An online home-goods brand needs a round robot vacuum cleaner that also mops and finds its way with a laser scanner. Its buyers have flats with hard floors, short carpets, door sills and pets, and want it to clean unattended, also under the sofa and along the walls. Most returns of such goods come from hair wound round moving parts, water left on floors and damage in the post, so customers must be able to clear hair, empty dust and refill water without tools.

The robot must use the brand's existing dock, whose two sprung contacts sit 68 mm apart under the robot's front and give 19 V at 1 A. The brand's service stock is built round 14.4 V packs. IEC 60335-2-2 applies, and the laser must be class 1 to IEC 60825-1.

The maker is a plastics moulder with a hand assembly line. Its largest press takes a moulding 350 mm across, and it has no paint shop.

| Target | Value |
|---|---|
| Yearly volume | 50,000 |
| Diameter, without bristles | at most 360 mm |
| Height | at most 105 mm |
| Dry mass | at most 3.2 kg |
| Dust and water carried | 300 ml and 230 ml, 0.33 kg together |
| Battery voltage, full steady power | 14.4 V, 60 W |
| Run time at full power | at least 40 min |
| Suction | at least 2,000 Pa |
| Working speed | 0.3 m/s |
| Door sill crossed at that speed | 18 mm |
| Noise | at most 70 dB(A) |
| Drop in its carton | 0.8 m |
| Cost ex works | at most €80 |

# The design

**What the sill and the floor ask**

With its load the robot weighs about 3 kg, or 30 N. If the two wheels carry all of it, each takes 15 N. With 68 mm wheels, the corner of an 18 mm sill acts at a lever of √(34² − 16²) = 30 mm, so each wheel needs 15 × 0.030 = 0.45 N m. I set the peak at 0.6 N m.

A caster small enough to fit cannot climb such a sill. The nose therefore has to lift the front: a ramp of about 55° runs up to z = 21 mm, and nothing on the bumper hangs lower.

**A scanner on top, dust underneath**

The scanner needs a clear view above the deck, and 105 mm of height leaves little under it. The tank is 67 mm high at its top. If the dust chamber with its lid were as high and sat under the scanner, the turret would rise from 95 to about 104 mm and use up most of the reserve. So one drawer has two heights: a low dust nose under the scanner, 58 mm over its lid, and a taller tank behind it.

A scanner motor directly under the head would hang into the drawer. I put it ahead of the drawer and turn the head by a round belt, 5.6:1. The turret cap stands on three posts, and props on the scanner base stand under them for the carton drop.

**A full tank behind the axle**

Water at the front would balance better, but the battery, caster and main board are there, and the customer would have two containers to handle. One rear drawer wins, and its price is balance. A 76 × 30 × 25 mm steel bar of 430 g sits over the caster. I estimate the centre of mass 6 mm ahead of the axle with everything full. Without the bar it would be (3.03 × 6 − 0.43 × 120) / 2.6 = −13 mm, and the robot would sit on its mop.

**Wheel arms with the motor on the pivot**

A motor on the axle line, with its encoder, reaches 44 mm inboard of the tyre and runs into the brush head. Even at 360 mm diameter it would still overlap the roller's drive by about 15 mm. So the motor lies on the arm's pivot, 56.8 mm ahead of the axle, and three spur stages fill the arm. The wheel drops 56.8 × sin 30° = 28 mm.

The cost aim rules out brushless wheel motors. A brushed 12 V, 9,500 rpm motor gives 12 mN m per ampere. At the driver's 1.5 A limit, 57.7:1 and about 73% efficiency, that is 0.76 N m at the wheel. At 0.3 m/s the motor turns at 4,900 rpm.

The gears alternate between acetal and nylon. At the driver's limit, the last pinion sees 0.76 / 0.0184 = 41 N. On a 3.8 mm face at module 0.8, with a form factor of about 0.3, that is 45 MPa, and 18 MPa at the rated 0.3 N m. Tooth life must be tested.

A spring gives about 7.5 N at the tyre. That is less than the 10.6 N each wheel carries when the robot is empty, so the arm rests on its upper stop. The stop stands right over the axle with a rib of the shell above it, so most of the shock of a dropped carton bypasses the pivot.

**A roller that floats and comes out by hand**

The roller sits on the axle line. Ahead of the wheels it would rise and fall each time the nose pitched. Its head trails on two arms, moves from 2° down to 4.5° up, and joins the air path through a soft bellows.

A gear stage and a toothed belt, 7.7:1, turn the roller at about 1,200 rpm. The guard unsnaps, and the roller then swings out with its idle bearing. The caster's roller also pulls out by hand. The side bristles reach 82 mm from their axes and pass the side of the body by 10 mm, to clean along walls. Held by a screw, a side brush would need a tool each time hair is cleared. It snaps onto its shaft instead, whose split square ends in two barbs that catch by 0.29 mm. I estimate that a pull of about 33 N frees it, and that the acetal prongs then stretch by 1.5 × 1.4 × 0.29 / 5.9² = 1.7%.

**Air, noise and drips**

Air runs from the roller past a flap into the dust chamber, up through mesh, sponge and pleated filter, then down a shaft to the fan. The fan is bought, 30 W and 2,300 Pa. Its impeller tip runs at π × 0.043 × 26,000 / 60 = 59 m/s, so it stands between rubber rings and blows through foam.

A wick would go on wetting the floor while the robot is parked. Instead a small pump presses air into the tank, and two duckbill valves drip onto the pad. They must stay shut under 53 mm of water, about 520 Pa, and under the pressure that pump or warmth leaves in the closed tank. This is to be tested; if they weep under the water alone, they must be stiffer; if only under trapped pressure, the tank needs a vent that opens when the pump stops.

**Pieces for 50,000 a year**

This volume pays for moulds with slides. With no paint shop, the white ABS skin gets its colour in the material and its gloss from polished tools. The chassis and shell are about 320 mm across and fit the press. The container is smoke-tinted polycarbonate, so that the contents show, and its halves are welded by ultrasound. Most walls are 2 to 2.4 mm with 0.7° of draft; where cavity and core shut on each other, most edges lean 3°.

Axles, pivot pins and the caster stem are cold-headed steel. Roller core and blades are extruded. Gaskets and the mop pad are die-cut. Motors, fan, pump, battery, laser module, sensors and bearings are bought.

**Leads, assembly and service**

All leads meet at the main board. Each series and size of plug has one pin-out only, so no lead fits a harmful socket. Three pins of 3 A each way carry the battery's 8 A peak.

Sensors, pump and caster go into the chassis first, then side gearboxes, wheel modules, brush head, fan, scanner and board. Container, shell, bumper, bottom cover and battery follow, and the roller, side brushes and mop come last. The battery changes through a door with two screws. A wheel module needs the shell off, which I accept.

**Against the brief**

- Volume: met in the choice of processes.
- Diameter: met, 320 mm, and 323 mm over the main switch, of 360 mm.
- Height: met, 95 of 105 mm.
- Mass: estimated at 2.7 to 2.9 kg, to be weighed.
- Dust: about 300 ml, to be measured.
- Water: not shown, as the estimate of 233 ml to the filler's seat is only 1% over 230 ml; to be measured, and the tank enlarged if it falls short. A seat 1 mm lower would end at 228 ml and miss by 2 ml; the last millimetre adds about 228 / 44 = 5 ml. It leaves the seat only 1 mm thick round the plug, whose seal is to be tested.
- Voltage: met, four cells, 14.4 V.
- Power: 14.4 × 4 A = 58 W at work, to be tested.
- Run time: 14.4 × 3.2 / 60 = 46 min on a new pack, to be tested.
- Suction: the fan is rated at 2,300 Pa; at the roller, to be tested.
- Speed: met, the drive is rated for 800° a second at the wheel, 0.47 m/s against 0.3.
- Sill: probably missed, to be tested. The torque is there, but grip decides, and I expect only 15 mm at a crawl. The tyres need deeper, softer lugs that hook over the corner, to be found by trials at 18 mm and 0.3 m/s; they may wear faster.
- Short carpets: missed with the mop on, as its wet pad cannot rise. The carrier needs a lift, or the brand must agree that customers take it off first.
- Noise, carton drop and IEC 60335-2-2: to be tested.
- Laser: the module is bought as class 1; the built robot is to be tested.
- Dock: met for the pads, 68 mm apart, and the charger, which accepts 19 V and gives the pack 0.75 × 16.8 = 12.6 W of the 19 W. I ask the brand for the contacts' spring force: over 30 × 6 / 107 = 1.7 N in all, it lifts a full robot's nose.
- Press and paint: met, 320 of 350 mm, and no piece is painted.
- Upkeep without tools: met for dust, water, roller, caster and side brushes, whose hold is to be tested on carpet; missed at the drive wheels, which do not come off by hand. A wheel that pulls off has no room beside the roller's drive, so I ask the brand: is picking hair off the lowered wheel enough?
- Cost: not costed. Brushed motors, moulded gears and plain bushes serve it.

Weak spots remain. With everything full the caster carries only about 30 × 6 / 115 = 1.6 N; this must be weighed, and the bar enlarged if less remains. Each turret post blocks the laser for about 4° of every turn, and also shades the lens; if trials show holes in the map, the posts must be thinner. The main switch is the only stop button; the start key must be programmed to stop the drives too.

**Stuck on sills, tangled in hair**

The model below still has the shallow lugs. They hold up its release, and so do the pad on carpets and the brand's answers on the wheels and the dock.

design.py (build123d, millimetres) builds the pieces and their assembly, and ends with product, the parts list, where each made piece names the folder of its shop programs. Its other words: bodies: what moves as one, the first standing still; joins: how the copies of a body hold; joints: a tree, each at 0 in the pose drawn; stops: copies that meet at the end of a range; couples: gears, screws, belts and cables; followers: pushed along until they touch; rolls: how it runs on the floor; springs: their two ends; cables: drawn only; order: each copy with the way it comes from, and how far; show: about six seconds of the product at work; along: threaded on before the wire is fixed; bends: pressed aside as the other moves; limbs: a latch, tab or flap that bends as part of its piece; yearly: how many are made in a year; spec: the ratings, loads, sizes and flows of such a product; drives: what moves each axis; tools: tool points with their payload. Part 1 of 5:

FILE: design.py
"""Robot vacuum cleaner with laser scanner and mop. x to the right, y forward, z up; the origin is on the floor under the middle."""

import math

from build123d import *


# ---- Moulding and fastening
DRAFT = 0.7
SLOPE = math.tan(math.radians(DRAFT))
SHUT_OFF = 3  # the lean of edges along which the mould's halves shut on each other
CORNER_R, ROOT_R = 1, 0.6  # inside corners between walls, and the roots of ribs and bosses
WALL = 2.4  # chassis, shell, bumper
THIN = 2  # container, trays, covers
PILOT, CLEAR, BOSS = 2.3, 3.2, 6.4  # for tapping screws 2.9
SMALL_PILOT, SMALL_CLEAR, SMALL_BOSS = 1.7, 2.4, 5  # for tapping screws 2.2
PIN_SEAT, PIN_BORE = 1.97, 2.15  # pressed on, and running on, a pin of 2
PIN_SLOT = 0.2  # each way, in a seat that takes up the scatter between two pins
MOTOR_SEAT = 1.5  # under the heads of the screws M2.5 x 4, which then enter their motor by one diameter
SIDES = (-1, 1)  # left, right

# ---- Skin
BODY_R = 160
SKIRT_Z, DECK_Z, CREST_Z = 25, 76.5, 77.5
EDGE_R, LEAN = 10, 0.9  # the round of the rim; how far the wall leans in
DISH_R = (144.5, 147.6)  # the slope from the deck up to the crest
SEAM_R, SEAM_Y = 137.5, -4  # inner edge of the bumper's top
BUMP, BUMP_GAP = 3, 3.2  # travel of the bumper
LEDGE_R, LEDGE_Z = 146, (72.3, 74.7)  # under the bumper's top
APRON = (36, 57)  # angle where it begins and lower edge of the wall behind the bumper
BAY_X, BAY_Z = 120, 68.3  # opening for the container
GRILLE = (-92, -32, 30, 56)  # y and z of the recess in each side wall
GRILLE_DEPTH, SLOT_W, SLOT_PITCH = 0.5, 1.7, 4.4
PANEL = (89, 130.5, 600, 135, 48)  # half width, half length, radii of sides, ends and corners
PANEL_Y, PANEL_Z = -5.5, 79
PANEL_HOOKS = [(62, -108), (62, -14), (40, 111)]
HOOK_W, HOOK_T, HOOK_Z, BARB = 7, 1.2, 70.3, 0.6
TURRET = (33.5, 33.5, 55, 55, 20)
TURRET_Y, TURRET_Z, SLIT_Z = -62, 95, (79.4, 86)
TURRET_LEGS = (-90, 45, 135)  # the front two
CAP_RING_Z, CAP_RING_TOP = (68.2, 70), 72.4  # ears and ring under the deck
CAP_SCREWS = [(s * x, y) for s in SIDES for x, y in ((41.5, 16), (38.5, -24.5))]
BEZEL = (10.5, 18, 70, 18, 7)
KEYS_Y, KEY_PITCH, KEY_D, KEY_TRAVEL = 84, 16, 8.2, 0.25
KEY_FLANGE_Z = 77.25  # leaves 0.35 under the bezel, so that no key is held down
BEZEL_SEAT_Z, KEY_BOARD_Z, KEY_SCREW_Y = 75.1, 67.6, 22.5
KEY_BOARD = (24, 52)
LEAD_COMBS, LEAD_Z, LEAD_D = [(-92, 8, 2), (-123.6, 4, -4)], 72.4, 1.2  # x, then y of the leads of charging socket and main switch
CONTROLS_ANGLE = 185
ROCKER_Z, ROCKER_R, JACK_Z, JACK_R = 45, 159.25, 32, 159.45
WINDOW_ANGLES, WINDOW_Z, WINDOW = (90, 9), 48, (26, 12, 1.2)  # infrared windows in the bumper

# ---- Chassis
FLOOR_Z, FLOOR_TOP, RIM_Z = 12, 14.4, 24.8
ROOT_Z = 13.6  # ribs and posts start inside the floor
RIM = (149, 159.3, 19)  # radius of the floor and of the rim; height of the chamfer
STEP_Z = 21  # the nose's ramp reaches this high, and the bumper's strip this low, so that it mounts a step of 20
FRONT_RIM, FRONT_RIM_Y = (143, 149.2, STEP_Z), 80  # set back behind the bumper's strip, which it stops
CHASSIS_SPRUE = (0, -45)
SHELF = (60, -112)  # the floor under the container
BAY_TOP, RAIL_X = 59.5, 40
TOWERS = [(s * x, y) for x, y in ((139.5, -34), (120.5, -88.5), (60, 110.5)) for s in SIDES]
TOWER_BORE, TOWER_Z = 6.6, 58
COVER_R, COVER_Z, COVER_SEAT_Z = 142.5, 10, 13.2
COVER_BEVEL = (1.2, 1.5)  # width and height; it carries the nose's ramp on down
COVER_SCREWS = [(s * x, y) for x, y in ((88, -92.9), (128, -43), (70, 48), (31.5, 130.5)) for s in SIDES]
BATTERY, BATTERY_Y, BATTERY_Z = (68, 37, 37), 65.5, 14.1
POCKET = (34.9, 19.5, 51.6)  # half sizes and roof of the battery's pocket
BATTERY_PLUG, NICHE = (-21, BATTERY_Y - BATTERY[1] / 2 - 3.6, BATTERY_Z + 18), (22, 6.4)  # the header behind the cells, and the room for it
DOOR_SCREWS, DOOR_SEAT_Z = [(0, BATTERY_Y - 25), (0, BATTERY_Y + 25)], 16.3
BOARD, BOARD_Y, BOARD_Z, BOARD_T = (140, 68), 70, 56, 1.6
BOARD_SCREWS = [(s * x, y) for x, y in ((63, 42), (47, 98)) for s in SIDES]
CLIFF_R, CLIFF_ANGLES, CLIFF, CLIFF_LUG, CLIFF_Z = 136, (143, 109.5, 70.5, 37), (14, 7), 7, 19
WALL_SENSOR_AT, WALL_SENSOR_Z = (143.6, 13), 44
PAD_AT, PAD, PAD_T, PAD_LEG = (34, 107), (16, 14), 0.4, (5, 7)
PAD_GRIP, PAD_GRIP_Z = 0.1, FLOOR_TOP - 0.5  # how far each leg is sprung, and from what height
SPEAKER_AT = (-118, -60)
PUMP_AT, PUMP_EAR, PUMP_SEAT_Z = (-91, -62), 14.5, 19.5
PORT = (-100, 61)  # x and z of the air port to the tank
WEIGHT, WEIGHT_Z, WEIGHT_SCREW_X, WEIGHT_HOLES = (76, 30, 25), 33.4, 31, (10, 3.5)  # keeps the caster loaded with a full container

# ---- Bumper
STRIP_R, STRIP_Z, STRIP_SPAN = (152.3, 159.5), (STEP_Z, 22.8, 25.2), (33.5, 146.5)
STRIP_SCREW_R, STRIP_SCREW_ANGLES = 155, (36, 57, 79, 101, 123, 144)
GUIDE, GUIDE_D, GUIDE_Z, GUIDE_PLAY = (75, 121), 6, 25.5, 0.3
GUIDE_SWAY, TONGUE_W = 2.5, 9  # the slots widen to a V, so that a knock on the flank also drives the bumper back
STRIP_SEAT_Z = 23.3  # of the screws' heads
TAIL = (150.4, 153.4, -9, 57, 60)  # x, rear end and z of the tail at each end of the bumper
BUMP_SPRING = dict(wire=0.4, outer=5.5, active_coils=8, free_length=21, fitted_length=17, ends="closed")
BUMP_SPRING_AT = (24, 137, 42)
BUMP_SWITCH, FINGER = (62, 126.5, 36), (46, 8)  # x and width of the finger that works it
RECEIVER_Y, RECEIVER_SCREW_X = 150.6, 16

# ---- Microswitches
SWITCH_PEG, SWITCH_PILOT, SWITCH_BOSS = 1.85, 1.35, 4  # a peg in one hole, a tapping screw 1.7 in the other
LEVER_PRESSED, LEVER_SWING = 6.65, 9.3  # the lever's height over the pins at the stop of what works it, and its turn to there; it trips at 8.3, 1.6 earlier
LEVER_END, LEVER_PRELOAD = 10.5, 1.3  # the whole turn, and what the bumper takes of it at rest

# ---- Wheel modules
TRACK, WHEEL_D, TYRE_W, HUB_D, TREAD, LUGS = 220, 68, 18, 59, 1.8, 24
AXLE_Z = WHEEL_D / 2
WHEEL_STAGES = [(0.5, 13, 47), (0.6, 12, 50), (0.8, 12, 46)]  # module, teeth of pinion and wheel
GEAR_WEB = 2  # between hub and rim
SHIFT, BACKLASH = 0.3, 0.16  # in modules
WHEEL_CENTRES = [sum(m * (a + b) / 2 for m, a, b in WHEEL_STAGES[:k]) for k in range(4)]
ARM_L = WHEEL_CENTRES[-1]
ARM_X, ARM_DROP = 120, 30  # the motor's seat; swing in degrees
CASE_R, CASE_DEPTH = (16.8, 21.9), 12.6
LOW_GEAR, HIGH_GEAR = (3.2, 7), (7.6, 11.4)
CASE_SCREWS = [(x, s * y) for x, y in ((21, 15.6), (74, 17)) for s in SIDES]
SLEEVE_R, SLEEVE_L, CRADLE_R = 16.4, 31, 16.25
STOP_RIB = (26, 4, 25.7)  # radius, thickness, length
LUG_R, LUG_LEAN, LUG_Z = 28, 15, 9.4
CRADLE_X, CAP_X, CAP_SCREWS_AT = (91, 94.6), (87.5, 98.5), ((93, -21.6), (95.5, 21.6))
PIVOT_POST_X, PIVOT_PIN = (137.7, 141.7), (3, 8, 5.4, 1.2)  # the pin's shank and head
WELL = (99, 121.5, 139.5, -36, -24, 42, 52)  # floor opening: x of tyre and gearcase; y behind tyre and gearcase, ahead of tyre and gearcase
WELL_NOSE, KERB_Z, WELL_WALL_Z = (ARM_X - 0.6, ARM_X + 15.3, 61), 23, 42  # where the gearcase swings down; heights of the kerb and the outer wall
WHEEL_HOOD_R, WHEEL_HOOD_T, WHEEL_HOOD_X = 35.3, 1.6, (96.7, 124.8)
WHEEL_HOOD_TOP, ARM_STOP_W = AXLE_Z + WHEEL_HOOD_R + WHEEL_HOOD_T + 0.1, 24
DROP_SWITCH = (92.5, ARM_L - 1.7 - LEVER_PRESSED, 53)
ANCHOR, ANCHOR_Z, EYE_D = (131, -30.5), 59.85, 2.4
ARM_SPRING = dict(wire=0.9, outer=8, active_coils=40, free_length=52, fitted_length=86, ends="hooks")  # 7.5 N at the tyre: the weight keeps the arm on its stop
AXLE = (4.5, 4.92, 5.4)  # wheel seat, journals, gear seat

# ---- Caster
CASTER_Y, CASTER_TRAIL, CASTER_D, CASTER_W = 120, 5, 22, 16
CASTER_WELL, STEM_D, STEM_Z = (20.2, 31), 4, (23, 28.3, 29.3, 41.1, 43.5)
CASTER_PIN_L, CASTER_THROAT = 20, 1.6

# ---- Brush head
ROLLER_Z, ROLLER_R, ROLLER_L = 19, 19, 142
CORE_AF, CORE_BORE, SQUARE = 20, 8, 5
TRAY_X, TRAY_Z, TRAY_R = (-75, 82), 7, 20.5
TRAY_SPRUE_Z = ROLLER_Z + 23  # a pad on the crown, level with the upper boss
HEAD_PIVOT, TRUNNION_D, HEAD_DROP, HEAD_LIFT = (48, 22), 5, 2, 4.5  # the head trails; its swing down and up, in degrees
HEAD_ARM_X, HEAD_ARM_R, DUST_WALL = (55, 58), 3.7, (31.6, 33.6)
HEAD_ARM_STEP = (26, 26.6)  # y of the foot and the top of the step under each arm
HEAD_CLIP_SCREWS = [(s * (HEAD_ARM_X[0] - 8.1), HEAD_PIVOT[0]) for s in SIDES]
HEAD_CLIP_Z, HEAD_STOP_Y = HEAD_PIVOT[1] + 2.7, -27.5
MOUTH_Y, MOUTH_WALL, INLET_FOAM = -23.6, (-35.6, -33.6), 3.6  # the tray's mouth, and the wall between bellows and container
INLET = (30, 24, 37)  # half width and heights of the dust inlet
BELLOWS_FOLDS, BELLOWS_DEPTH, BELLOWS_T = 3, 6, 0.85  # the bellows' folds, their depth and their wall
GUARD_Y, GUARD_Z, CATCH_X, CATCH_Z = (-29.5, 33), 4.8, 45, 16
SKID_Y, SKID_W, SKID_Z = (-20, -8, 24.5), 2.4, 1.1  # drawn standing on the roller; its weight takes the head 1 degree down onto two skids, and bends the blades by 0.8
ROLLER_STAGE, BELT_TEETH, BELT_C, BELT_W = WHEEL_STAGES[0], (14, 30, 50), 27.53, 4
BELT_ANGLE, MOTOR_ANGLE, DRIVE_DEPTH = 100, 155, 13.4
DRIVE_R = (13.4, 14.8, 13.2)
DRIVE_PEG, DRIVE_SCREWS = (24.5, -8.3), [(-24.5, -8.3), (14.5, 20)]
DRIVE_COVER_SCREWS = [(14, 8), (-22.2, 10.2), (2, 41.6)]

# ---- Side brushes
SIDE_AT, SIDE_HEADING, SIDE_REACH, SIDE_ARM_Z = (88, 94), 213, 82, 7.3  # the tips pass the side of the body by 10
SIDE_STAGE = (0.5, 12, 42)
SIDE_PITCH = SIDE_STAGE[0] * sum(SIDE_STAGE[1:]) / 2
SIDE_R, SIDE_TOP, SIDE_WALL = 13.5, 29, 1.7
SIDE_LAYERS, SIDE_FACE = (17.7, 21.2, 24.7), 3
TUFT_HOLE = (2.3, 18, 28)  # diameter, and from where to where along an arm
SIDE_EAR_R, SIDE_EAR_ANGLE = 16.6, 100
SIDE_PHASES = (6, 3)

# ---- Scanner
SCAN_BASE_Z, SCAN_BEARING_Z, SCAN_BELT_Z = 60, 62.7, 65.5
SCAN_SCREWS = [(s * x, y) for x, y in ((42, -33.5), (72, -93.2)) for s in SIDES]
SCAN_MOTOR = (39, -13)
SCAN_PULLEYS, CORD_D = (10, 56), 1.5
SCAN_PULLEY, SCAN_PULLEY_BORE = (11.6, 5.4, 2.2), 1.94  # outside diameter, length, width of the groove
HOOD_R, HOOD_Z, HOOD_SCREW_X, HOOD_SEAT_Z = 29, (66.6, 91.5), 20, 76.1
MODULE_Z, BEAM_Z, BEAM_X, ENCODER_R = 74, 82.7, 9, 20.5

# ---- Container and mop
BIN_R, BIN_X, BIN_Z = 159.6, 119.5, (17, 43, 67)
NOSE_Y, SHOULDER_Y, DUST_Y, NOSE_X, NOSE_LOW, NOSE_Z, WEDGE = -38, -98, -121, 63, 15, 54.5, 5
WELD_TONGUE, DIRECTOR = (0.95, 1), (0.6, 0.5)  # width and height of the tongue as welded, and of its energy director before
LATCH_X, LATCH_RECESS, LATCH_TRAVEL = 16, (12.8, 43, 65), 3.5
LATCH_LIP, LATCH_RAMP = 2, 24  # behind the sill of the recess; slope of the hook
LATCH_Y, LATCH_RAIL = (-140.2, -142.7), (18.2, 39.5, 64.5)
LATCH_SPRING = dict(wire=0.55, outer=6.5, active_coils=10, free_length=29, fitted_length=20, ends="closed")
LATCH_SPRING_Y, LATCH_MOUTH_Y = -151.5, -155.6
LID_HINGE, LID_Z, LID_OPEN = (-94.5, 57.4), 56, 105
LID_CATCH, LID_CATCH_Z, LID_CATCH_TURN = (16, 1.1, 0.8), 46.5, 6  # width, thickness and bead; the edge that catches
FLAP, FLAP_Z, FLAP_LEAN, FLAP_OPEN = (64, 17, 1, 1.6), 39.2, 5, 52  # width, length, thickness and pins of the flap behind the inlet
OUTLET_Y, OUTLET, SUMP = -69, (17, 19.5, 31), (12, 36)  # half length and heights; the shaft that leads down to it
FILTER, FILTER_AT, FILTER_TOP, TUB_Y = (100, 38, 8), (-6.5, -66), 49, -89.6
BASKET_WALL, BASKET_FLANGE, BASKET_LOW, MESH_T, SPONGE_T = 1.5, 2.5, 36.5, 0.3, 3
FILL_AT, FILL_D, FILL_TAB, FILL_LEVEL = (84, -114), 13, (11, 225), 64  # length and heading of the plug's tab; the level of 230 ml
PORT_D, PORT_Y = 7.6, -103.9  # bore and floor of the tank's air port
FILTER_FOAM, OUTLET_FOAM, LID_FOAM = 3, 3, 2
VALVE_AT, CLIP_AT, FRONT_CLIP_AT = (24, -130), (47.5, -134), (82, -106)
CLIP_SCREW, CLIP_Z = 10.5, 9.2  # how far each clip's screw stands behind it, and the clip's seat
MOP_POSTS = [(106, -102), (34, -139)]
MOP, MOP_T, MOP_PRESS = (158.5, 137, -52), 4, 0.5  # radius, half width, front edge; how far the carrier squeezes the pad onto the floor
CARRIER, CARRIER_Z = (157.5, 132, -55), (MOP_T - MOP_PRESS, 5.5, 8.4)
SKI = (122, -33, 1, COVER_Z - 0.3)  # half width, nose, lower and upper edge of the ramp ahead of the pad
TAPE, TAPE_Y = (150, 16, 0.6), (-75, -112)
BIN_SWITCH = (-66, NOSE_Y - 0.2 + LEVER_PRESSED, 24)

# ---- Fan
FAN_X, FAN_Z, FAN_TURN, DUCT_Z = 33, (34.8, 53.8), -30, (17.5, 33)
VOLUTE, IMPELLER_D, FAN_MOTOR, SNOUT = (52, -1, 1.5), 43, (28, 62), (28, 7.5, 27.5)  # diameter and centre; diameter and top; end and sides
DUCT_SCREWS, FAN_CLAMP_Z = [(83, -38), (107, -93.5)], 55.6
FAN_RING, MOUTH_X, DUCT_SEAT_R = (38, 29, 2), 1.9, 15.4
EXHAUST, EXHAUST_X, EXHAUST_FOAM = (19.1, 43.7, 42, 25.5), (25, 28, 33, 36.5), 7  # middle and size of the duct; its back, plenum, seat for the foam and rim

# ---- Plugs: series and ways. Each has one pin-out only, so that no lead fits a socket that would harm it
SWITCH_PLUG, SMALL_MOTOR_PLUG, SCANNER_PLUG, KEYS_PLUG, SPEAKER_PLUG = ("JST ZH", 2), ("JST ZH", 3), ("JST ZH", 4), ("JST ZH", 6), ("Molex PicoBlade", 2)
MOTOR_PLUG, CHARGE_PLUG, SENSOR_PLUG, WHEEL_PLUG, FAN_PLUG, PACK_PLUG = ("JST PH", 2), ("JST PH", 3), ("JST PH", 4), ("JST PH", 6), ("JST XH", 4), ("JST XH", 7)
# pitch, margin, depth and height with the plug; a pin bears 1 A in the first two, 2 A in PH and 3 A in XH
SERIES = {"Molex PicoBlade": (1.25, 1.5, 3.2, 5.7), "JST ZH": (1.5, 1.5, 3.5, 5.6), "JST PH": (2, 1.95, 4.5, 7.5), "JST XH": (2.5, 2.45, 5.75, 9.8)}

# ---- Sockets on the main board: name, plug, place, turn
SOCKETS = [("left wheel", WHEEL_PLUG, -65.5, 57, 90), ("left drop switch", SWITCH_PLUG, -65.5, 70, 90), ("left side brush", MOTOR_PLUG, -65.5, 79, 90), ("left drop sensor", SENSOR_PLUG, -65.5, 90, 90),
           ("right wheel", WHEEL_PLUG, 65.5, 57, 90), ("right drop switch", SWITCH_PLUG, 65.5, 70, 90), ("right side brush", MOTOR_PLUG, 65.5, 79, 90), ("right drop sensor", SENSOR_PLUG, 65.5, 90, 90),
           ("left bumper switch", SWITCH_PLUG, -37.5, 99.5, 0), ("front left drop sensor", SENSOR_PLUG, -26.5, 99.5, 0), ("charging pads", CHARGE_PLUG, -15.5, 99.5, 0),
           ("dock receiver", SENSOR_PLUG, 17, 99.5, 0), ("front right drop sensor", SENSOR_PLUG, 29, 99.5, 0), ("right bumper switch", SWITCH_PLUG, 39, 99.5, 0),
           ("speaker", SPEAKER_PLUG, -53.5, 40.5, 0), ("pump", SMALL_MOTOR_PLUG, -45.5, 40.5, 0), ("container switch", SWITCH_PLUG, -37.5, 40.5, 0), ("roller motor", MOTOR_PLUG, -29.5, 40.5, 0),
           ("charging socket", CHARGE_PLUG, -21.5, 40.5, 0), ("main switch", SWITCH_PLUG, -14, 40.5, 0), ("battery", PACK_PLUG, -0.5, 40.5, 0), ("scanner", SCANNER_PLUG, 15.5, 40.5, 0),
           ("scanner motor", SMALL_MOTOR_PLUG, 24.5, 40.5, 0), ("fan", FAN_PLUG, 36.5, 40.5, 0), ("wall sensor", SENSOR_PLUG, 50.5, 40.5, 0), ("keys", KEYS_PLUG, 30, 66, 90)]

# ---- Microswitch with long lever, 13 x 6, as sold
MICROSWITCH_HX = -5.4  # lever's hinge along x
MICROSWITCH_HY = 5.3  # lever's hinge above the mounting holes
MICROSWITCH_REACH = 21.6  # lever's length from its hinge
MICROSWITCH_LIFT = 12.5  # lever's slope at rest
MICROSWITCH_WIDE = 3.2  # lever width
MICROSWITCH_ROLLER = 0  # roller diameter, 0 for a plain lever
MICROSWITCH_RISE = 0  # roller's axis above the lever
MICROSWITCH_L = 12.8  # case length
MICROSWITCH_H = 6.5  # case height
MICROSWITCH_T = 5.8  # case thickness
MICROSWITCH_BELOW = 1.5  # mounting holes above the case's foot
MICROSWITCH_PITCH = 6.5  # between the mounting holes
MICROSWITCH_HOLE = 2  # mounting hole
MICROSWITCH_PX = -1.5  # plunger from the middle, along x
MICROSWITCH_PD = 1.6  # plunger diameter
MICROSWITCH_TX = [-5.08, 0, 5.08]  # terminals along x
MICROSWITCH_TERM_W = 1.2  # terminal width
MICROSWITCH_TERM_L = 3.5  # terminal length
MICROSWITCH_TERM_T = 0.5  # terminal thickness
MICROSWITCH_EYE = 0  # hole in the terminal, 0 for none

# ---- Tactile switch 6 x 6 x 4.3, as sold
TACT_SWITCH_W = 6  # body, both ways
TACT_SWITCH_H = 4.3  # height of the button's top over the board
TACT_SWITCH_HB = 3.5  # height of the body over the board
TACT_SWITCH_BUTTON = 3.5  # button diameter
TACT_SWITCH_RIM = 4.3  # height of the button's round part; below H if a square head for a cap stands on it
TACT_SWITCH_SQ = 0.0  # side of the square head, 0 if none
TACT_SWITCH_PX = 8  # terminals apart along x, middle of hole or pad
TACT_SWITCH_PY = 4.5  # terminals apart along y
TACT_SWITCH_LEG = 0.7  # terminal width
TACT_SWITCH_PIN = 0  # terminal length below the board's top, 0 for surface mount
TACT_SWITCH_SPAN = 9  # width over the terminals

# ---- Loudspeaker 28 x 5, as sold
SPEAKER_D = 28  # outside diameter
SPEAKER_H = 5  # depth over all
SPEAKER_RIM = 2  # width of the gasket on the rim
SPEAKER_RIM_H = 0.6  # gasket thickness
SPEAKER_TRAY = 2.6  # basket depth, rim to floor
SPEAKER_FLOOR = 22  # diameter of the basket's floor
SPEAKER_CUP = 13.5  # magnet cup diameter
SPEAKER_VENT = 2.2  # vents in the floor

# ---- Motor 300, 6 V, as sold
MOTOR_300_D = 24.4  # can diameter
MOTOR_300_FLATS = []  # thickness over the can's flats; none if it is round
MOTOR_300_BODY = 12.3  # length of the can and its end cap
MOTOR_310_BODY = 18.4  # the same for the motor 310, 12 V, which is otherwise alike
MOTOR_300_CAP = 2.5  # length of the end cap
MOTOR_300_TABS = 2.5  # length of the terminals behind it
MOTOR_300_SHAFT = 2  # shaft diameter, round
MOTOR_300_SHAFT_L = 8  # shaft's end from the front
MOTOR_300_BOSS = 6  # boss round the shaft, diameter
MOTOR_300_BOSS_H = 1.2  # boss height
MOTOR_300_SCREWS = [-8.5, 8.5]  # threads in the front from the middle, along x; none if it is clamped
MOTOR_300_THREAD = 2  # their thread
MOTOR_300_VENTS = []  # cooling windows in the can, height; none if closed

# ---- Motor 385, 12 V, as sold
MOTOR_385_D = 27.7  # can diameter
MOTOR_385_FLATS = []  # thickness over the can's flats; none if it is round
MOTOR_385_BODY = 37.8  # length of the can and its end cap
MOTOR_385_CAP = 5.5  # length of the end cap
MOTOR_385_TABS = 5  # length of the terminals behind it
MOTOR_385_SHAFT = 2.3  # shaft diameter, round
MOTOR_385_SHAFT_L = 12  # shaft's end from the front
MOTOR_385_BOSS = 10  # boss round the shaft, diameter
MOTOR_385_BOSS_H = 2  # boss height
MOTOR_385_SCREWS = [-8, 8]  # threads in the front from the middle, along x; none if it is clamped
MOTOR_385_THREAD = 2.5  # their thread
MOTOR_385_VENTS = []  # cooling windows in the can, height; none if closed


# ================================================================ Sketches and features

def polar(r, angle, about=(0, 0)):
    return about[0] + r * math.cos(math.radians(angle)), about[1] + r * math.sin(math.radians(angle))


def closed(edges):
    face = Face(Wire(edges))
    return face if face.normal_at().Z > 0 else -face


def outline(*corners):
    """A sketch through corners (x, y), or (x, y, radius) where the corner is rounded."""
    edges, ends = [], []
    for before, here, after in zip(corners[-1:] + corners[:-1], corners, corners[1:] + corners[:1]):
        start = end = point = Vector(*here[:2])
        if len(here) > 2 and here[2]:
            u, v = ((Vector(*other[:2]) - point).normalized() for other in (before, after))
            half = math.radians(u.get_angle(v)) / 2
            start, end = (point + way * (here[2] / math.tan(half)) for way in (u, v))
            edges.append(Edge.make_three_point_arc(start, point + (u + v).normalized() * (here[2] / math.sin(half) - here[2]), end))
        ends.append((start, end))
    return closed(edges + [Edge.make_line(a[1], b[0]) for a, b in zip(ends, ends[1:] + ends[:1]) if (a[1] - b[0]).length > 1e-6])


def rect(x0, x1, y0, y1, r=0):
    return outline((x0, y0, r), (x1, y0, r), (x1, y1, r), (x0, y1, r))


def patch(at, w, h, r=0):
    return rect(at[0] - w / 2, at[0] + w / 2, at[1] - h / 2, at[1] + h / 2, r)


def disc(d, at=(0, 0)):
    return Pos(*at) * Face(Wire.make_circle(d / 2))


def hull(*circles):
    """The band round circles (x, y, radius), listed anticlockwise."""
    pairs = list(zip(circles, circles[1:] + circles[:1]))
    normals = [math.degrees(math.atan2(b[1] - a[1], b[0] - a[0]) - math.acos((a[2] - b[2]) / math.dist(a[:2], b[:2]))) for a, b in pairs]
    lines = [Edge.make_line(polar(a[2], n, a), polar(b[2], n, b)) for (a, b), n in zip(pairs, normals)]
    arcs = [Edge.make_three_point_arc(*(polar(c[2], m + k * ((n - m) % 360) / 2, c) for k in range(3))) for c, m, n in zip(circles, normals[-1:] + normals[:-1], normals)]
    return closed(lines + arcs)


def rounded(sketch, r):
    """The sketch, with the sharp corners of its outline rounded."""
    face = sketch.face()
    sides = face.outer_wire().order_edges()
    corners = [a @ 1 for a, b in zip(sides, sides[1:] + sides[:1]) if (a % 1).get_angle(b % 0) > 5]
    return face.fillet_2d(r, [vertex for vertex in face.vertices() if any(math.dist(tuple(vertex), tuple(corner)) < 0.01 for corner in corners)])


def cushion(sizes, grow=0, y=0):
    """A rectangle with bowed sides and round corners."""
    a, b, side_r, end_r, corner_r = (size + grow for size in sizes)
    face = (disc(2 * side_r, (a - side_r, 0)) & disc(2 * side_r, (side_r - a, 0))) & (Rot(0, 0, 180) * disc(2 * end_r, (0, b - end_r)) & disc(2 * end_r, (0, b - end_r)))
    face = face.face()
    return Pos(0, y) * face.fillet_2d(corner_r, [v for v in face.vertices() if abs(v.X) > a / 4 and abs(v.Y) > b / 4])


def prism(sketch, z0, z1, draft=DRAFT):
    """The sketch extruded from z0, where it has its size, to z1, with draft."""
    solid = Solid.extrude(Pos(0, 0, z0) * sketch.face(), (0, 0, z1 - z0))
    if not draft:
        return solid
    return solid.draft([f for f in solid.faces() if abs(f.normal_at().Z) < 0.5], Plane((0, 0, z0), z_dir=(0, 0, z1 - z0)), draft)


def edges_at(shape, z):
    """The edges that lie level at that height."""
    return [edge for edge in shape.edges() if all(abs((edge @ t).Z - z) < 0.001 for t in (0, 0.4, 1))]


def pocket(sketch, mouth, floor, r=CORNER_R):
    """A drafted hollow, rounded between its walls and its floor."""
    solid = prism(sketch, mouth, floor)
    return solid.fillet(r, edges_at(solid, floor))


def rooted(level, *shapes):
    """Walls or posts that stand in a floor at that level, each with a round at its root."""
    foot = level - 0.02
    floor = block(-200, 200, -200, 200, foot - 5, foot)
    standing = [(floor + shape).solid() for shape in shapes]
    return [*shapes, *(both.fillet(ROOT_R, [edge for edge in edges_at(both, foot) if edge.length < 399]) - floor for both in standing)]


def along_x(sketch, x0, x1, draft=0):
    """A sketch in y and z, extruded."""
    return Plane.YZ * prism(sketch, x0, x1, draft)


def along_y(sketch, y0, y1, draft=0):
    """A sketch in x and z, extruded."""
    return Plane.XZ * prism(sketch, -y0, -y1, draft)


def block(x0, x1, y0, y1, z0, z1):
    return prism(rect(x0, x1, y0, y1), z0, z1, 0)


def rod(d, z0, z1, at=(0, 0)):
    return prism(disc(d, at), z0, z1, 0)


def peg(d, z0, z1, at=(0, 0)):
    """A drafted round feature that is d across at its narrow end, z1."""
    return prism(disc(d + 2 * SLOPE * abs(z1 - z0), at), z0, z1)


def turned(*corners):
    """A section in radius and z, revolved."""
    return Solid.revolve(Plane.XZ * outline(*corners), 360, Axis.Z)


def seat(d, floor, mouth, at=(0, 0), grip=2.9):
    """A bore that grips next to its floor, and widens toward its mouth as a lead-in."""
    way = math.copysign(1, mouth - floor)
    return Pos(*at) * turned((0, floor), (d / 2, floor), (d / 2, floor + way * grip), (d / 2 + 0.25, mouth + way), (0, mouth + way))


def pair(*shapes):
    return [s for shape in shapes for s in (shape, shape.mirror(Plane.YZ))]


def join(*shapes):
    add(list(shapes))


def cut(*shapes):
    add(list(shapes), mode=Mode.SUBTRACT)


def trim(shape):
    add(shape, mode=Mode.INTERSECT)


def gear(module, teeth, shift):
    """An involute spur gear of 20 degrees, with a tooth on +x."""
    pitch = module * teeth / 2
    base, tip, root = pitch * math.cos(math.radians(20)), pitch + module * (1 + shift - 0.1 * (shift > 0)), pitch - module * (1.25 - shift)
    involute = lambda r: math.sqrt(max((r / base) ** 2 - 1, 0)) - math.acos(min(base / r, 1))
    half = lambda r: math.degrees((math.pi / 2 + 2 * shift * math.tan(math.radians(20)) - BACKLASH / 2) / teeth + involute(pitch) - involute(r))
    edges = []
    for at in (360 * k / teeth for k in range(teeth)):
        edges += [Edge.make_three_point_arc(*(polar(r, at + s * half(r)) for r in (root, pitch, tip))) for s in SIDES]
        edges += [Edge.make_line(polar(tip, at - half(tip)), polar(tip, at + half(tip))), Edge.make_line(polar(root, at + half(root)), polar(root, at + 360 / teeth - half(root)))]
    return closed(edges)


def meshed(turn, teeth, other_teeth, heading=0):
    """The turn of a gear that meshes with one at that turn, and lies at that heading from it."""
    return heading + 180 - (180 - (heading - turn) * teeth) / other_teeth


def pulley_r(teeth):
    return teeth / math.pi  # pitch radius for a belt of 2 mm pitch (GT2)


def pulley(teeth):
    """A pulley for the toothed belt, with a groove on +x."""
    r, edges = pulley_r(teeth) - 0.26, []
    mouth = math.degrees(0.72 / r)
    for at in (360 * k / teeth for k in range(teeth)):
        edges += [Edge.make_three_point_arc(polar(r, at - mouth), polar(r - 0.76, at), polar(r, at + mouth)),
                  Edge.make_three_point_arc(*(polar(r, at + a) for a in (mouth, 180 / teeth, 360 / teeth - mouth)))]
    return closed(edges)


def frame(origin, x, z):
    return Plane(origin, x_dir=x, z_dir=z).location


def radial(r, angle, z):
    """On the side wall: z points outward and y up."""
    return frame((*polar(r, angle), z), (*polar(1, angle + 90), 0), (*polar(1, angle), 0))


def spot(place, *local):
    return tuple(round(v, 3) for v in (place * Pos(*local)).position)


def swung(point, angle):
    """Where a point (y, z) of the brush head comes when the head lifts by the angle."""
    y, z = point[0] - HEAD_PIVOT[0], point[1] - HEAD_PIVOT[1]
    return polar(math.hypot(y, z), math.degrees(math.atan2(z, y)) - angle, HEAD_PIVOT)


# ================================================================ Where the units sit

DOWN = Rot(180, 0, 0)
ARMS = [frame((s * ARM_X, ARM_L, AXLE_Z), (0, -1, 0), (s, 0, 0)) for s in SIDES]  # x toward the axle, z outboard
WHEEL_Z = TRACK / 2 - ARM_X
SIDE_BOXES = [Pos(s * SIDE_AT[0], SIDE_AT[1]) * Rot(0, 0, 90 + s * (SIDE_HEADING - 90)) for s in SIDES]  # x toward the motor
SIDE_EARS = [(-SIDE_EAR_R, 0), *(polar(SIDE_EAR_R, s * SIDE_EAR_ANGLE, (3 * SIDE_PITCH, 0)) for s in SIDES)]
DRIVE = frame((TRAY_X[0], 0, ROLLER_Z), (0, -1, 0), (-1, 0, 0))  # x rearward, y up, z to the left
IDLER_AT = polar(BELT_C, BELT_ANGLE)
ROLLER_MOTOR_AT = polar(ROLLER_STAGE[0] * sum(ROLLER_STAGE[1:]) / 2, MOTOR_ANGLE, IDLER_AT)
SCANNER = Pos(0, TURRET_Y)
SCAN_C = math.dist(SCAN_MOTOR, (0, TURRET_Y))
nose_x = lambda y: NOSE_X + (NOSE_Y - y) * math.tan(math.radians(WEDGE))
OUTLET_FRAME = Pos(nose_x(OUTLET_Y), OUTLET_Y) * Rot(0, 0, WEDGE)  # x out of the container's right wall
FAN = OUTLET_FRAME * Pos(FAN_X, 0) * Rot(0, 0, FAN_TURN)
CLIFFS = [Pos(*polar(CLIFF_R, a)) * Rot(0, 0, a - 90) for a in CLIFF_ANGLES]
PUMP_SCREWS = [(PUMP_AT[0], PUMP_AT[1] + s * PUMP_EAR) for s in SIDES]
PIVOT_CAP_SCREWS = [(s * x, ARM_L + y) for s in SIDES for x, y in CAP_SCREWS_AT]
WEIGHT_SCREWS = [(s * WEIGHT_SCREW_X, CASTER_Y) for s in SIDES]
MOP_CLIPS = [(s * x, y) for x, y in (CLIP_AT, FRONT_CLIP_AT) for s in SIDES]  # two rows, so that the mop neither pivots nor goes on the wrong way round
STRIP_SCREWS = [polar(STRIP_SCREW_R, a) for a in STRIP_SCREW_ANGLES]
LUG = polar(LUG_R, 90 - LUG_LEAN, (ARM_L, AXLE_Z))
ARM_SPRING_Y = [LUG[0] - 0.3 - length for length in (ARM_SPRING["fitted_length"], 0)]  # over the hooks, whose wire lies at the inner side of each eye
flap_seat = lambda z: NOSE_Y - THIN - (FLAP_Z + 2 - z) * math.tan(math.radians(FLAP_LEAN))
FLAP_HINGE = (flap_seat(FLAP_Z) - FLAP[3] / 2 - 0.02, FLAP_Z)


# ================================================================ Chassis

def dish(rim, inset):
    floor_r, rim_r, high = rim
    return turned((0, FLOOR_Z + inset), (floor_r - 0.3 * inset, FLOOR_Z + inset), (rim_r - inset, high + 0.5 * inset, inset), (rim_r - inset + 0.1, RIM_Z + inset), (0, RIM_Z + inset))


def chassis_dish(inset=0):
    """The floor and rim, or what lies that far inside them."""
    return dish(RIM, inset) - prism(rect(-200, 200, FRONT_RIM_Y - inset, 200), 0, 40, 1) + dish(FRONT_RIM, inset)


def bay_notch():
    x, y = SHELF
    half = [(BAY_X + 0.2, -170), (BAY_X + 0.2, SHOULDER_Y - 0.15), (x + 10, SHOULDER_Y - 0.15), (x, y, 4)]
    return prism(outline(*half, *((-c[0], *c[1:]) for c in half[::-1])), FLOOR_Z - 1, RIM_Z + 1, -DRAFT)


def rim_ends():
    """The rim's two ends lean away from the container."""
    return prism(rect(-BAY_X - 0.15, BAY_X + 0.15, -200, SHOULDER_Y - 2), RIM[2] - 3, RIM_Z + 1, -SHUT_OFF)


def chassis_posts():
    """Screw posts: place, top, and whether the screw is the large one."""
    return ([(at, BOARD_Z, True) for at in BOARD_SCREWS] + [(at, SCAN_BASE_Z, True) for at in SCAN_SCREWS] + [(at, AXLE_Z, True) for at in PIVOT_CAP_SCREWS]
            + [(at, HEAD_CLIP_Z, True) for at in HEAD_CLIP_SCREWS] + [(at, FAN_CLAMP_Z, True) for at in DUCT_SCREWS] + [(at, WEIGHT_Z, True) for at in WEIGHT_SCREWS]
            + [(spot(box, *at)[:2], SIDE_TOP, False) for box in SIDE_BOXES for at in SIDE_EARS] + [(WALL_SENSOR_AT, WALL_SENSOR_Z, True)]
            + [(spot(place, 0, -CLIFF_LUG)[:2], CLIFF_Z, False) for place in CLIFFS] + [(at, PUMP_SEAT_Z, False) for at in PUMP_SCREWS])


def niche_plan(grow=0):
    """Behind the battery's pocket, for its header."""
    x, rear = BATTERY_PLUG[0], BATTERY_Y - POCKET[1]
    return rect(x - NICHE[0] / 2 - grow, x + NICHE[0] / 2 + grow, rear - NICHE[1] - grow, rear + 3, 1)


def chassis_hollows(grow=0):
    """All that is cored from below, or grown by a wall: its outside."""
    low = ROOT_Z if grow else FLOOR_Z - 1
    hollows = [pocket(patch((0, BATTERY_Y), 2 * POCKET[0] + 1.7 * grow, 2 * POCKET[1] + 2 * grow, 2 + grow), low, POCKET[2] + grow, CORNER_R + grow / 2),
               prism(niche_plan(grow), low, BATTERY_PLUG[2] + 11 + grow), prism(hull(*((*at, 5 + grow) for at in DOOR_SCREWS)), low, DOOR_SEAT_Z + grow),
               pocket(disc(2 * (CASTER_WELL[0] + grow + SLOPE * (CASTER_WELL[1] + grow - low)), (0, CASTER_Y)), low, CASTER_WELL[1] + grow, CORNER_R + grow / 2)]
    hollows += [peg(TOWER_BORE + 1.6 * grow, low, TOWER_Z - WALL + 1.6 * grow, at) for at in TOWERS]
    hollows += [peg(TOWER_BORE + 1.6 * grow, low, ANCHOR_Z - 9.5 + grow, (s * ANCHOR[0], ANCHOR[1])) for s in SIDES]
    sway = TONGUE_W / 2 + GUIDE_SWAY + 0.6
    guide = prism(rect(GUIDE[0] - sway - grow, GUIDE[0] + sway + grow, GUIDE[1] - 7.5 - grow, 150), low, GUIDE_Z + grow)
    return hollows + pair(guide & peg(2 * FRONT_RIM[1], low, 40) if grow else guide)


def well_plan():
    (tyre, between, case, rear, case_rear, tyre_front, front), (x0, x1, nose) = WELL, WELL_NOSE
    return outline((tyre, rear, 2), (between, rear, 2), (between, case_rear), (case, case_rear, 2), (case, front, 2), (x1, front), (x1, nose, 1), (x0, nose, 1), (x0, tyre_front), (tyre, tyre_front, 2))


def drop_sensor_windows(z0, z1):
    return [place * prism(patch((0, 0), CLIFF[0] + 0.4, CLIFF[1] + 0.4), z0, z1, 0) for place in CLIFFS]


def sound_holes(z0, z1):
    return [rod(3, z0, z1, polar(r, 360 * k / n, SPEAKER_AT)) for r, n in ((0, 1), (4.8, 6), (9.6, 12)) for k in range(n)]


def chassis_openings():
    """The openings for wheels and brush head."""
    left, right = TRAY_X
    head = outline((left - 2.6, HEAD_STOP_Y - 1.7), (left + 11, HEAD_STOP_Y - 1.7), (left + 11, HEAD_STOP_Y), (right + 2.6, HEAD_STOP_Y), (right + 2.6, 29.2, 2),
                   (left + 11, 29.2), (left + 11, 31.2), (left - 19, 31.2, 2), (left - 19, -19, 2), (left - 2.6, -19))
    return pair(prism(well_plan(), FLOOR_Z - 1, KERB_Z + 2, -DRAFT)) + [prism(head, FLOOR_Z - 1, FLOOR_TOP + 1, 0)]


def inlet_window(y0, y1):
    half, low, high = INLET
    return along_y(rect(-half, half, low, high, 0.6), y0, y1)


def bay_wall():
    def line(gap):
        y0, y1 = NOSE_Y - 0.3 + gap, SHOULDER_Y - 0.1 + gap
        half = [(nose_x(y0) + 0.3 + gap, y0, 3 + gap), (nose_x(y1) + 0.3 + gap, y1, 0 if gap else 2), (BAY_X + 1.5, y1)]
        return half[::-1] + [(-c[0], *c[1:]) for c in half]
    return prism(outline(*line(3), *line(0)[::-1]), ROOT_Z, BAY_TOP)


def switch_seat(at):
    """A rib with a boss and a peg for a microswitch."""
    x, y, z = at
    return [prism(patch((x, y), MICROSWITCH_L, 2.9), ROOT_Z, z), peg(SWITCH_BOSS, ROOT_Z, z, switch_screw(at)), switch_peg(at)]


def switch_screw(at):
    return at[0] - MICROSWITCH_PITCH / 2, at[1]


def switch_peg(at):
    return rod(SWITCH_PEG, at[2] - 1, at[2] + 3, (at[0] + MICROSWITCH_PITCH / 2, at[1]))


def switch_pilot(at, depth=4.5):
    return rod(SWITCH_PILOT, at[2] - depth, at[2] + 1, switch_screw(at))

def make_chassis():
    tyre, between, case, rear, case_rear, tyre_front, front = WELL
    with BuildPart() as chassis:
        join(chassis_dish())
        cut(chassis_dish(WALL))
        # bay for the container, with its rails and the riser for the air port
        join(*rooted(FLOOR_TOP, bay_wall()), prism(rect(PORT[0] - 8, PORT[0] + 8, SHOULDER_Y - 0.1, SHOULDER_Y + 2.9), ROOT_Z, PORT[1] + 5))
        cut(bay_notch(), rim_ends())
        cut(prism(rect(-36.6, 36.6, NOSE_Y - 2, NOSE_Y + 4), FLOOR_TOP + 3, 70, -DRAFT), OUTLET_FRAME * prism(rect(-2, 5, -21, 21), FLOOR_TOP + 1, 70, -DRAFT),
            prism(rect(BIN_SWITCH[0] - 8, BIN_SWITCH[0] + 18, NOSE_Y - 4, NOSE_Y + 4), BIN_SWITCH[2] - 0.5, 70, -DRAFT),
            prism(patch(DUCT_SCREWS[1], 13, 14), FAN_CLAMP_Z, 70, -DRAFT), along_y(hull((*PORT, 3), (PORT[0], PORT[1] + 10, 3.15)), SHOULDER_Y - 1, SHOULDER_Y + 4))
        join(*pair(along_x(outline((SHELF[1] + 1, ROOT_Z), (NOSE_Y, ROOT_Z), (NOSE_Y, NOSE_LOW - 0.1), (SHELF[1] + 7, NOSE_LOW - 0.1)), RAIL_X - 0.8, RAIL_X + 0.8)))
        # the wall that carries the bellows on one side and the container's gasket on the other
        join(*rooted(FLOOR_TOP, prism(rect(-38, 38, MOUTH_WALL[0] - 0.2, MOUTH_WALL[1] + 0.2), ROOT_Z, INLET[2] + 5)))
        cut(inlet_window(MOUTH_WALL[0] - 1, MOUTH_WALL[1] + 1))
        # battery pocket, caster well, screw towers, spring anchors, pockets for the bumper's guides
        join(*rooted(FLOOR_TOP, *chassis_hollows(WALL)))
        join(*(peg(BOSS, DOOR_SEAT_Z + 1, DOOR_SEAT_Z + 9, at) for at in DOOR_SCREWS), *pair(peg(5.6, ANCHOR_Z - 8, ANCHOR_Z, ANCHOR)), peg(8.4, CASTER_WELL[1] + 1, STEM_Z[3] - 0.1, (0, CASTER_Y)))
        # wheel wells: kerb, cradle for the motor's sleeve, post for the pivot pin
        kerb = outline((tyre - WALL, rear - WALL, 4), (between + WALL, rear - WALL, 4), (between + WALL, case_rear - WALL), (case + WALL, case_rear - WALL, 4), (case + WALL, front - 3),
                       (WELL_NOSE[0] + 1, front - 3), (WELL_NOSE[0] + 1, tyre_front + THIN), (tyre - WALL, tyre_front + THIN, 3))
        cradle = prism(rect(*CRADLE_X, ARM_L + CAP_SCREWS_AT[0][1], ARM_L + CAP_SCREWS_AT[1][1] - 1), ROOT_Z, AXLE_Z) - along_x(disc(2 * CRADLE_R, (ARM_L, AXLE_Z)), 80, 100)
        post = prism(rect(*PIVOT_POST_X, front + 0.6, ARM_L + 5), ROOT_Z, AXLE_Z + 4) & (chassis_dish(1) + rod(2 * BODY_R, 21, 60))
        join(*pair(*rooted(FLOOR_TOP, prism(kerb, ROOT_Z, KERB_Z)), cradle, post))
        # the wall ahead of the brush head, whose notches stop the head's arms; walls beside the wheels, under their hoods
        join(*rooted(FLOOR_TOP, prism(rect(-tyre + 1, tyre - 1, *DUST_WALL), ROOT_Z, AXLE_Z - 1)))
        cut(*chassis_openings())
        join(*pair(prism(rect(tyre - WALL + 0.1, tyre - 0.15, rear - 1, 37), KERB_Z - 1, AXLE_Z - 0.1), prism(rect(case + 0.15, case + WALL - 0.1, case_rear + 3, front - 4), KERB_Z - 1, WELL_WALL_Z)))
        sill = swung((DUST_WALL[0], HEAD_PIVOT[1] - HEAD_ARM_R), -HEAD_DROP)[1]
        cut(*pair(prism(rect(HEAD_ARM_X[0] - 0.5, HEAD_ARM_X[1] + 0.5, DUST_WALL[0] - 1, DUST_WALL[1] + 1), sill, AXLE_Z, -DRAFT)))
        # cradles for the brush head's trunnions
        x, y = HEAD_CLIP_SCREWS[1]
        join(*pair(prism(rect(x + 2.3, x + 7.6, y - 5.8, y + 5.8), ROOT_Z, HEAD_CLIP_Z)))
        cut(*pair(along_x(hull((*HEAD_PIVOT, TRUNNION_D / 2 + 0.12), (y, HEAD_CLIP_Z + 4, TRUNNION_D / 2 + 0.25)), x + 9, x + 3.3)))
        # screw posts
        posts = chassis_posts()
        join(*rooted(FLOOR_TOP, *(peg(BOSS if large else SMALL_BOSS, ROOT_Z, top, at) for at, top, large in posts)))
        # seats for switches, bumper springs, fan duct and speaker
        x, y, z = BUMP_SPRING_AT
        join(*switch_seat(BIN_SWITCH), *pair(*switch_seat(BUMP_SWITCH)))
        cut(switch_pilot(BIN_SWITCH), *pair(switch_pilot(BUMP_SWITCH)))
        join(*pair(*rooted(FLOOR_TOP, prism(patch((x, y + 0.15), 9.6, 3.7), ROOT_Z, z + 5))))
        cut(*pair(along_y(disc(BUMP_SPRING["outer"] + 0.3, (x, z)), y, y + 3)))
        join(FAN * turned((DUCT_SEAT_R - 0.05, ROOT_Z), (DUCT_SEAT_R + 2.05, ROOT_Z), (DUCT_SEAT_R + 2, DUCT_Z[0]), (DUCT_SEAT_R, DUCT_Z[0])),
             Pos(*SPEAKER_AT) * turned((12, ROOT_Z), (15.7, ROOT_Z), (15.65, 17.4), (14.15, 17.4), (14.1, 15.4), (12, 15.4)))
        join(*(peg(SMALL_BOSS, ROOT_Z, COVER_SEAT_Z + 6.8, at) for at in COVER_SCREWS))
        cut(*(rod(7.5, FLOOR_Z - 1, COVER_SEAT_Z, at) for at in COVER_SCREWS), *(rod(SMALL_PILOT, FLOOR_Z, COVER_SEAT_Z + 8, at) for at in COVER_SCREWS))
        # what is cored from below, and what would stand out of the rim's chamfer
        cut(*chassis_hollows(), rod(2 * BODY_R + 10, FLOOR_Z - 1, RIM[2] - 0.5) + block(-BODY_R, BODY_R, FRONT_RIM_Y + 5, BODY_R, FLOOR_Z, STEP_Z - 0.5) - chassis_dish())
        join(peg(8.4, CASTER_WELL[1] + 1, STEM_Z[2] + 0.05, (0, CASTER_Y)))
        cut(*(peg(3.4 if large else 2.4, FLOOR_Z - 1, top - (9 if large else 6), at) for at, top, large in posts if top > 25))
        cut(*(rod(PILOT if large else SMALL_PILOT, max(top - (9 if large else 6), ROOT_Z - 0.4), top + 1, at) for at, top, large in posts),
            *(rod(PILOT, DOOR_SEAT_Z - 1, DOOR_SEAT_Z + 10, at) for at in DOOR_SCREWS), *pair(rod(PILOT, ANCHOR_Z - 10, ANCHOR_Z + 1, ANCHOR)),
            *(rod(CLEAR, TOWER_Z - 4, TOWER_Z + 1, at) for at in TOWERS), *(rod(BOSS + 0.3, TOWER_Z, TOWER_Z + 3, at) for at in TOWERS),
            rod(STEM_D + 0.15, STEM_Z[1], STEM_Z[4], (0, CASTER_Y)), *pair(along_x(disc(2.96, (ARM_L, AXLE_Z)), PIVOT_POST_X[0] - 1, PIVOT_POST_X[1] + 1)))
        # windows: battery lead, bumper guides, side brush shafts, drop sensors, speaker, charging pads
        leg = outline((0, PAD_GRIP_Z), (-0.3, FLOOR_Z + 0.6), (-0.7, FLOOR_Z), (-0.7, FLOOR_Z - 1), (1.5, FLOOR_Z - 1), (1.5, FLOOR_TOP + 1), (0, FLOOR_TOP + 1))
        guide_slot = hull(*((GUIDE[0] + x, GUIDE[1] - y, GUIDE_D / 2 + GUIDE_PLAY) for x, y in ((0, GUIDE_PLAY), (-GUIDE_SWAY, BUMP), (GUIDE_SWAY, BUMP))))
        cut(battery_window(), *pair(prism(guide_slot, GUIDE_Z - 1, GUIDE_Z + 4, 0), rod(10.8, FLOOR_Z - 1, FLOOR_TOP + 1, SIDE_AT)),
            *drop_sensor_windows(FLOOR_Z - 1, FLOOR_TOP + 0.1), *sound_holes(FLOOR_Z - 1, FLOOR_TOP + 0.5),
            *pair(*(Pos(*PAD_AT) * Rot(0, 0, turn) * Pos(0, PAD[1] / 2 - PAD_T + PAD_GRIP) * along_x(leg, -2.8, 2.8) for turn in (0, 180))))
    return chassis.part


def battery_window():
    """Passes the battery's plug."""
    return prism(patch((BATTERY_PLUG[0], BATTERY_Y - POCKET[1] - 2), NICHE[0] - 1, NICHE[1] + 1.4), BATTERY_PLUG[2] + 10, 60, -SHUT_OFF)


def door_plan(grow=0):
    return patch((0, BATTERY_Y), 2 * (POCKET[0] + grow), 2 * (POCKET[1] + grow), 2) + hull(*((*at, 5.2 + grow) for at in DOOR_SCREWS)) + niche_plan(grow)


def make_battery_door():
    with BuildPart() as door:
        join(prism(door_plan(), COVER_Z, FLOOR_Z, 0), *(prism(disc(9.5, at), COVER_Z + 1, DOOR_SEAT_Z) for at in DOOR_SCREWS))
        join(*(prism(patch((x, BATTERY_Y), 1.3, 2 * POCKET[1] - 1), COVER_Z + 1, BATTERY_Z - 0.05) for x in (-28, -10, 10, 28)))  # ribs under the battery
        cut(*(peg(6, COVER_Z - 1, DOOR_SEAT_Z - 1.8, at) for at in DOOR_SCREWS), *(rod(CLEAR, FLOOR_Z, DOOR_SEAT_Z + 1, at) for at in DOOR_SCREWS))
    return door.part


def make_bottom_cover():
    """Closes the cored underside of the chassis, traps the charging pads, and leaves the shell's screws free."""
    left, right = TRAY_X
    head = outline((left - 3, GUARD_Y[0] - 2.5, 2), (right + 4, GUARD_Y[0] - 2.5, 2), (right + 4, GUARD_Y[1] + 1, 2), (left - 18, GUARD_Y[1] + 1, 2), (left - 18, -19, 2), (left - 3, -19, 2))
    tyre, _, _, rear, _, front, _ = WELL
    well = outline((tyre, rear, 2), (BODY_R, rear), (BODY_R, WELL_NOSE[2]), (WELL_NOSE[0], WELL_NOSE[2], 2), (WELL_NOSE[0], front, 2), (tyre, front, 2))
    with BuildPart() as cover:
        join(prism(disc(2 * COVER_R) & rect(-BODY_R, BODY_R, SHOULDER_Y + 0.5, BODY_R), COVER_Z, FLOOR_Z, 0), *(rod(7.2, COVER_Z, COVER_SEAT_Z, at) for at in COVER_SCREWS))
        cut(turned((COVER_R - COVER_BEVEL[0], COVER_Z), (COVER_R + COVER_BEVEL[0], COVER_Z), (COVER_R + COVER_BEVEL[0], COVER_Z + 2 * COVER_BEVEL[1])))
        cut(*(prism(plan, COVER_Z - 1, FLOOR_Z + 0.5, 0) for plan in (head, door_plan(0.25), disc(2 * CASTER_WELL[0] + 1, (0, CASTER_Y)), *pair(well, disc(20, SIDE_AT), patch(PAD_AT, PAD[0] - 2.6, PAD[1] - 4, 1)))))
        cut(*pair(prism(patch(PAD_AT, PAD[0] + 0.8, PAD[1] + 0.8, 1), FLOOR_Z - PAD_T - 0.05, FLOOR_Z + 1, 0)), *(rod(8, COVER_Z - 1, FLOOR_Z + 1, at) for at in TOWERS))
        cut(rod(8, FLOOR_Z - 0.7, FLOOR_Z + 1, CHASSIS_SPRUE))  # clears the vestige of the chassis' sprue
        cut(*drop_sensor_windows(COVER_Z - 1, FLOOR_Z + 1), *sound_holes(COVER_Z - 1, FLOOR_Z + 1),
            *(rod(4.6, COVER_Z - 1, COVER_SEAT_Z - 1.3, at) for at in COVER_SCREWS), *(rod(SMALL_CLEAR, COVER_Z, COVER_SEAT_Z + 1, at) for at in COVER_SCREWS))
    return cover.part


def make_charging_pad():
    """A spring clip: its two legs grip the floor between their windows at its upper edge only, 2 mm above the bends, and legs and plate give together."""
    half, bend = PAD[1] / 2, 0.5
    with BuildPart() as pad:
        join(along_x(outline((-half, PAD_LEG[1]), (-half, 0, bend + PAD_T), (half, 0, bend + PAD_T), (half, PAD_LEG[1]), (half - PAD_T, PAD_LEG[1]),
                             (half - PAD_T, PAD_T, bend), (PAD_T - half, PAD_T, bend), (PAD_T - half, PAD_LEG[1])), -PAD_LEG[0] / 2, PAD_LEG[0] / 2))
        join(prism(patch((0, 0), PAD[0], PAD[1] - 3, 1), 0, PAD_T, 0))
        cut(*(along_y(disc(1.6, (0, PAD_LEG[1] - 2)), s * (half - 1), s * (half + 1)) for s in SIDES))  # eyes for the wire
    return pad.part


def make_counterweight():
    """Steel bar on the caster's well."""
    with BuildPart() as weight:
        Box(*WEIGHT, align=(Align.CENTER, Align.CENTER, Align.MIN))
        Hole(WEIGHT_HOLES[0] / 2)
        with Locations(*((s * WEIGHT_SCREW_X, 0) for s in SIDES)):
            Hole(WEIGHT_HOLES[1] / 2)
    return weight.part


# ================================================================ Shell, panel, turret, keys

def skin(inset=0, dished=True):
    """The round body, or what lies that far inside it."""
    low, top = SKIRT_Z - bool(inset), CREST_Z - inset
    deck = [(DISH_R[1], top), (DISH_R[0], DECK_Z - inset), (0, DECK_Z - inset)] if dished else [(0, top)]
    return turned((0, low), (BODY_R - inset + LEAN * (SKIRT_Z - low) / (CREST_Z - SKIRT_Z), low), (BODY_R - LEAN - inset, top, EDGE_R - inset), *deck)


def shell_front():
    """All that lies ahead of the shell's two ends."""
    return prism(rect(-200, 200, -BUMP_GAP - 0.6, 200), SKIRT_Z - 2, CREST_Z + 2)


def shell_bay():
    return prism(rect(-BAY_X - 0.6, BAY_X + 0.6, -180, SHOULDER_Y + 4), SKIRT_Z - 2, BAY_Z)


def hook_slots():
    return pair(*(prism(rect(x - HOOK_T - 0.8, x + 0.1, y - HOOK_W / 2 - 0.2, y + HOOK_W / 2 + 0.2), HOOK_Z - 1, DECK_Z + 1, -DRAFT) for x, y in PANEL_HOOKS))


def turret_hole():
    """It widens downward, as the cap's posts do."""
    return prism(cushion(TURRET, 0.6, TURRET_Y), SLIT_Z[0], DECK_Z - 4, -SHUT_OFF)


def grille():
    """The recess in the right wall, and its slanted rows of slots."""
    y0, y1, z0, z1 = GRILLE
    field = rect(y0 + 4, y1 - 4, z0 + 3.5, z1 - 3.5, 5) - [patch(((y0 + y1) / 2, (z0 + z1) / 2 + s * 3.3), y1 - y0, 1.2) for s in SIDES]
    bars = [Pos((y0 + y1) / 2 + k * SLOT_PITCH, (z0 + z1) / 2) * Rot(0, 0, 45) * patch((0, 0), SLOT_W, 60) for k in range(-6, 7)]
    return [along_x(rect(*GRILLE, 8), 120, 170) - skin(GRILLE_DEPTH), *(along_x(slot, 120, 170) for bar in bars for slot in (bar & field).faces() if slot.area > 3)]


def control_holes():
    """Seats for the rocker switch (cut-out 13.5 x 8.5) and the charging socket (M8)."""
    rocker, jack = (polar(r - 0.8, CONTROLS_ANGLE)[1] for r in (ROCKER_R, JACK_R))
    cores = [along_x(sketch, -170, -150) for sketch in (patch((rocker, ROCKER_Z), 15.8, 11.1, 1), disc(11, (jack, JACK_Z)), patch((rocker, ROCKER_Z), 13.6, 8.5), disc(8.3, (jack, JACK_Z)))]
    return [core & radial(r, CONTROLS_ANGLE, z) * rod(30, 0, 5) for core, r, z in zip(cores, (ROCKER_R, JACK_R), (ROCKER_Z, JACK_Z))] + cores[2:]
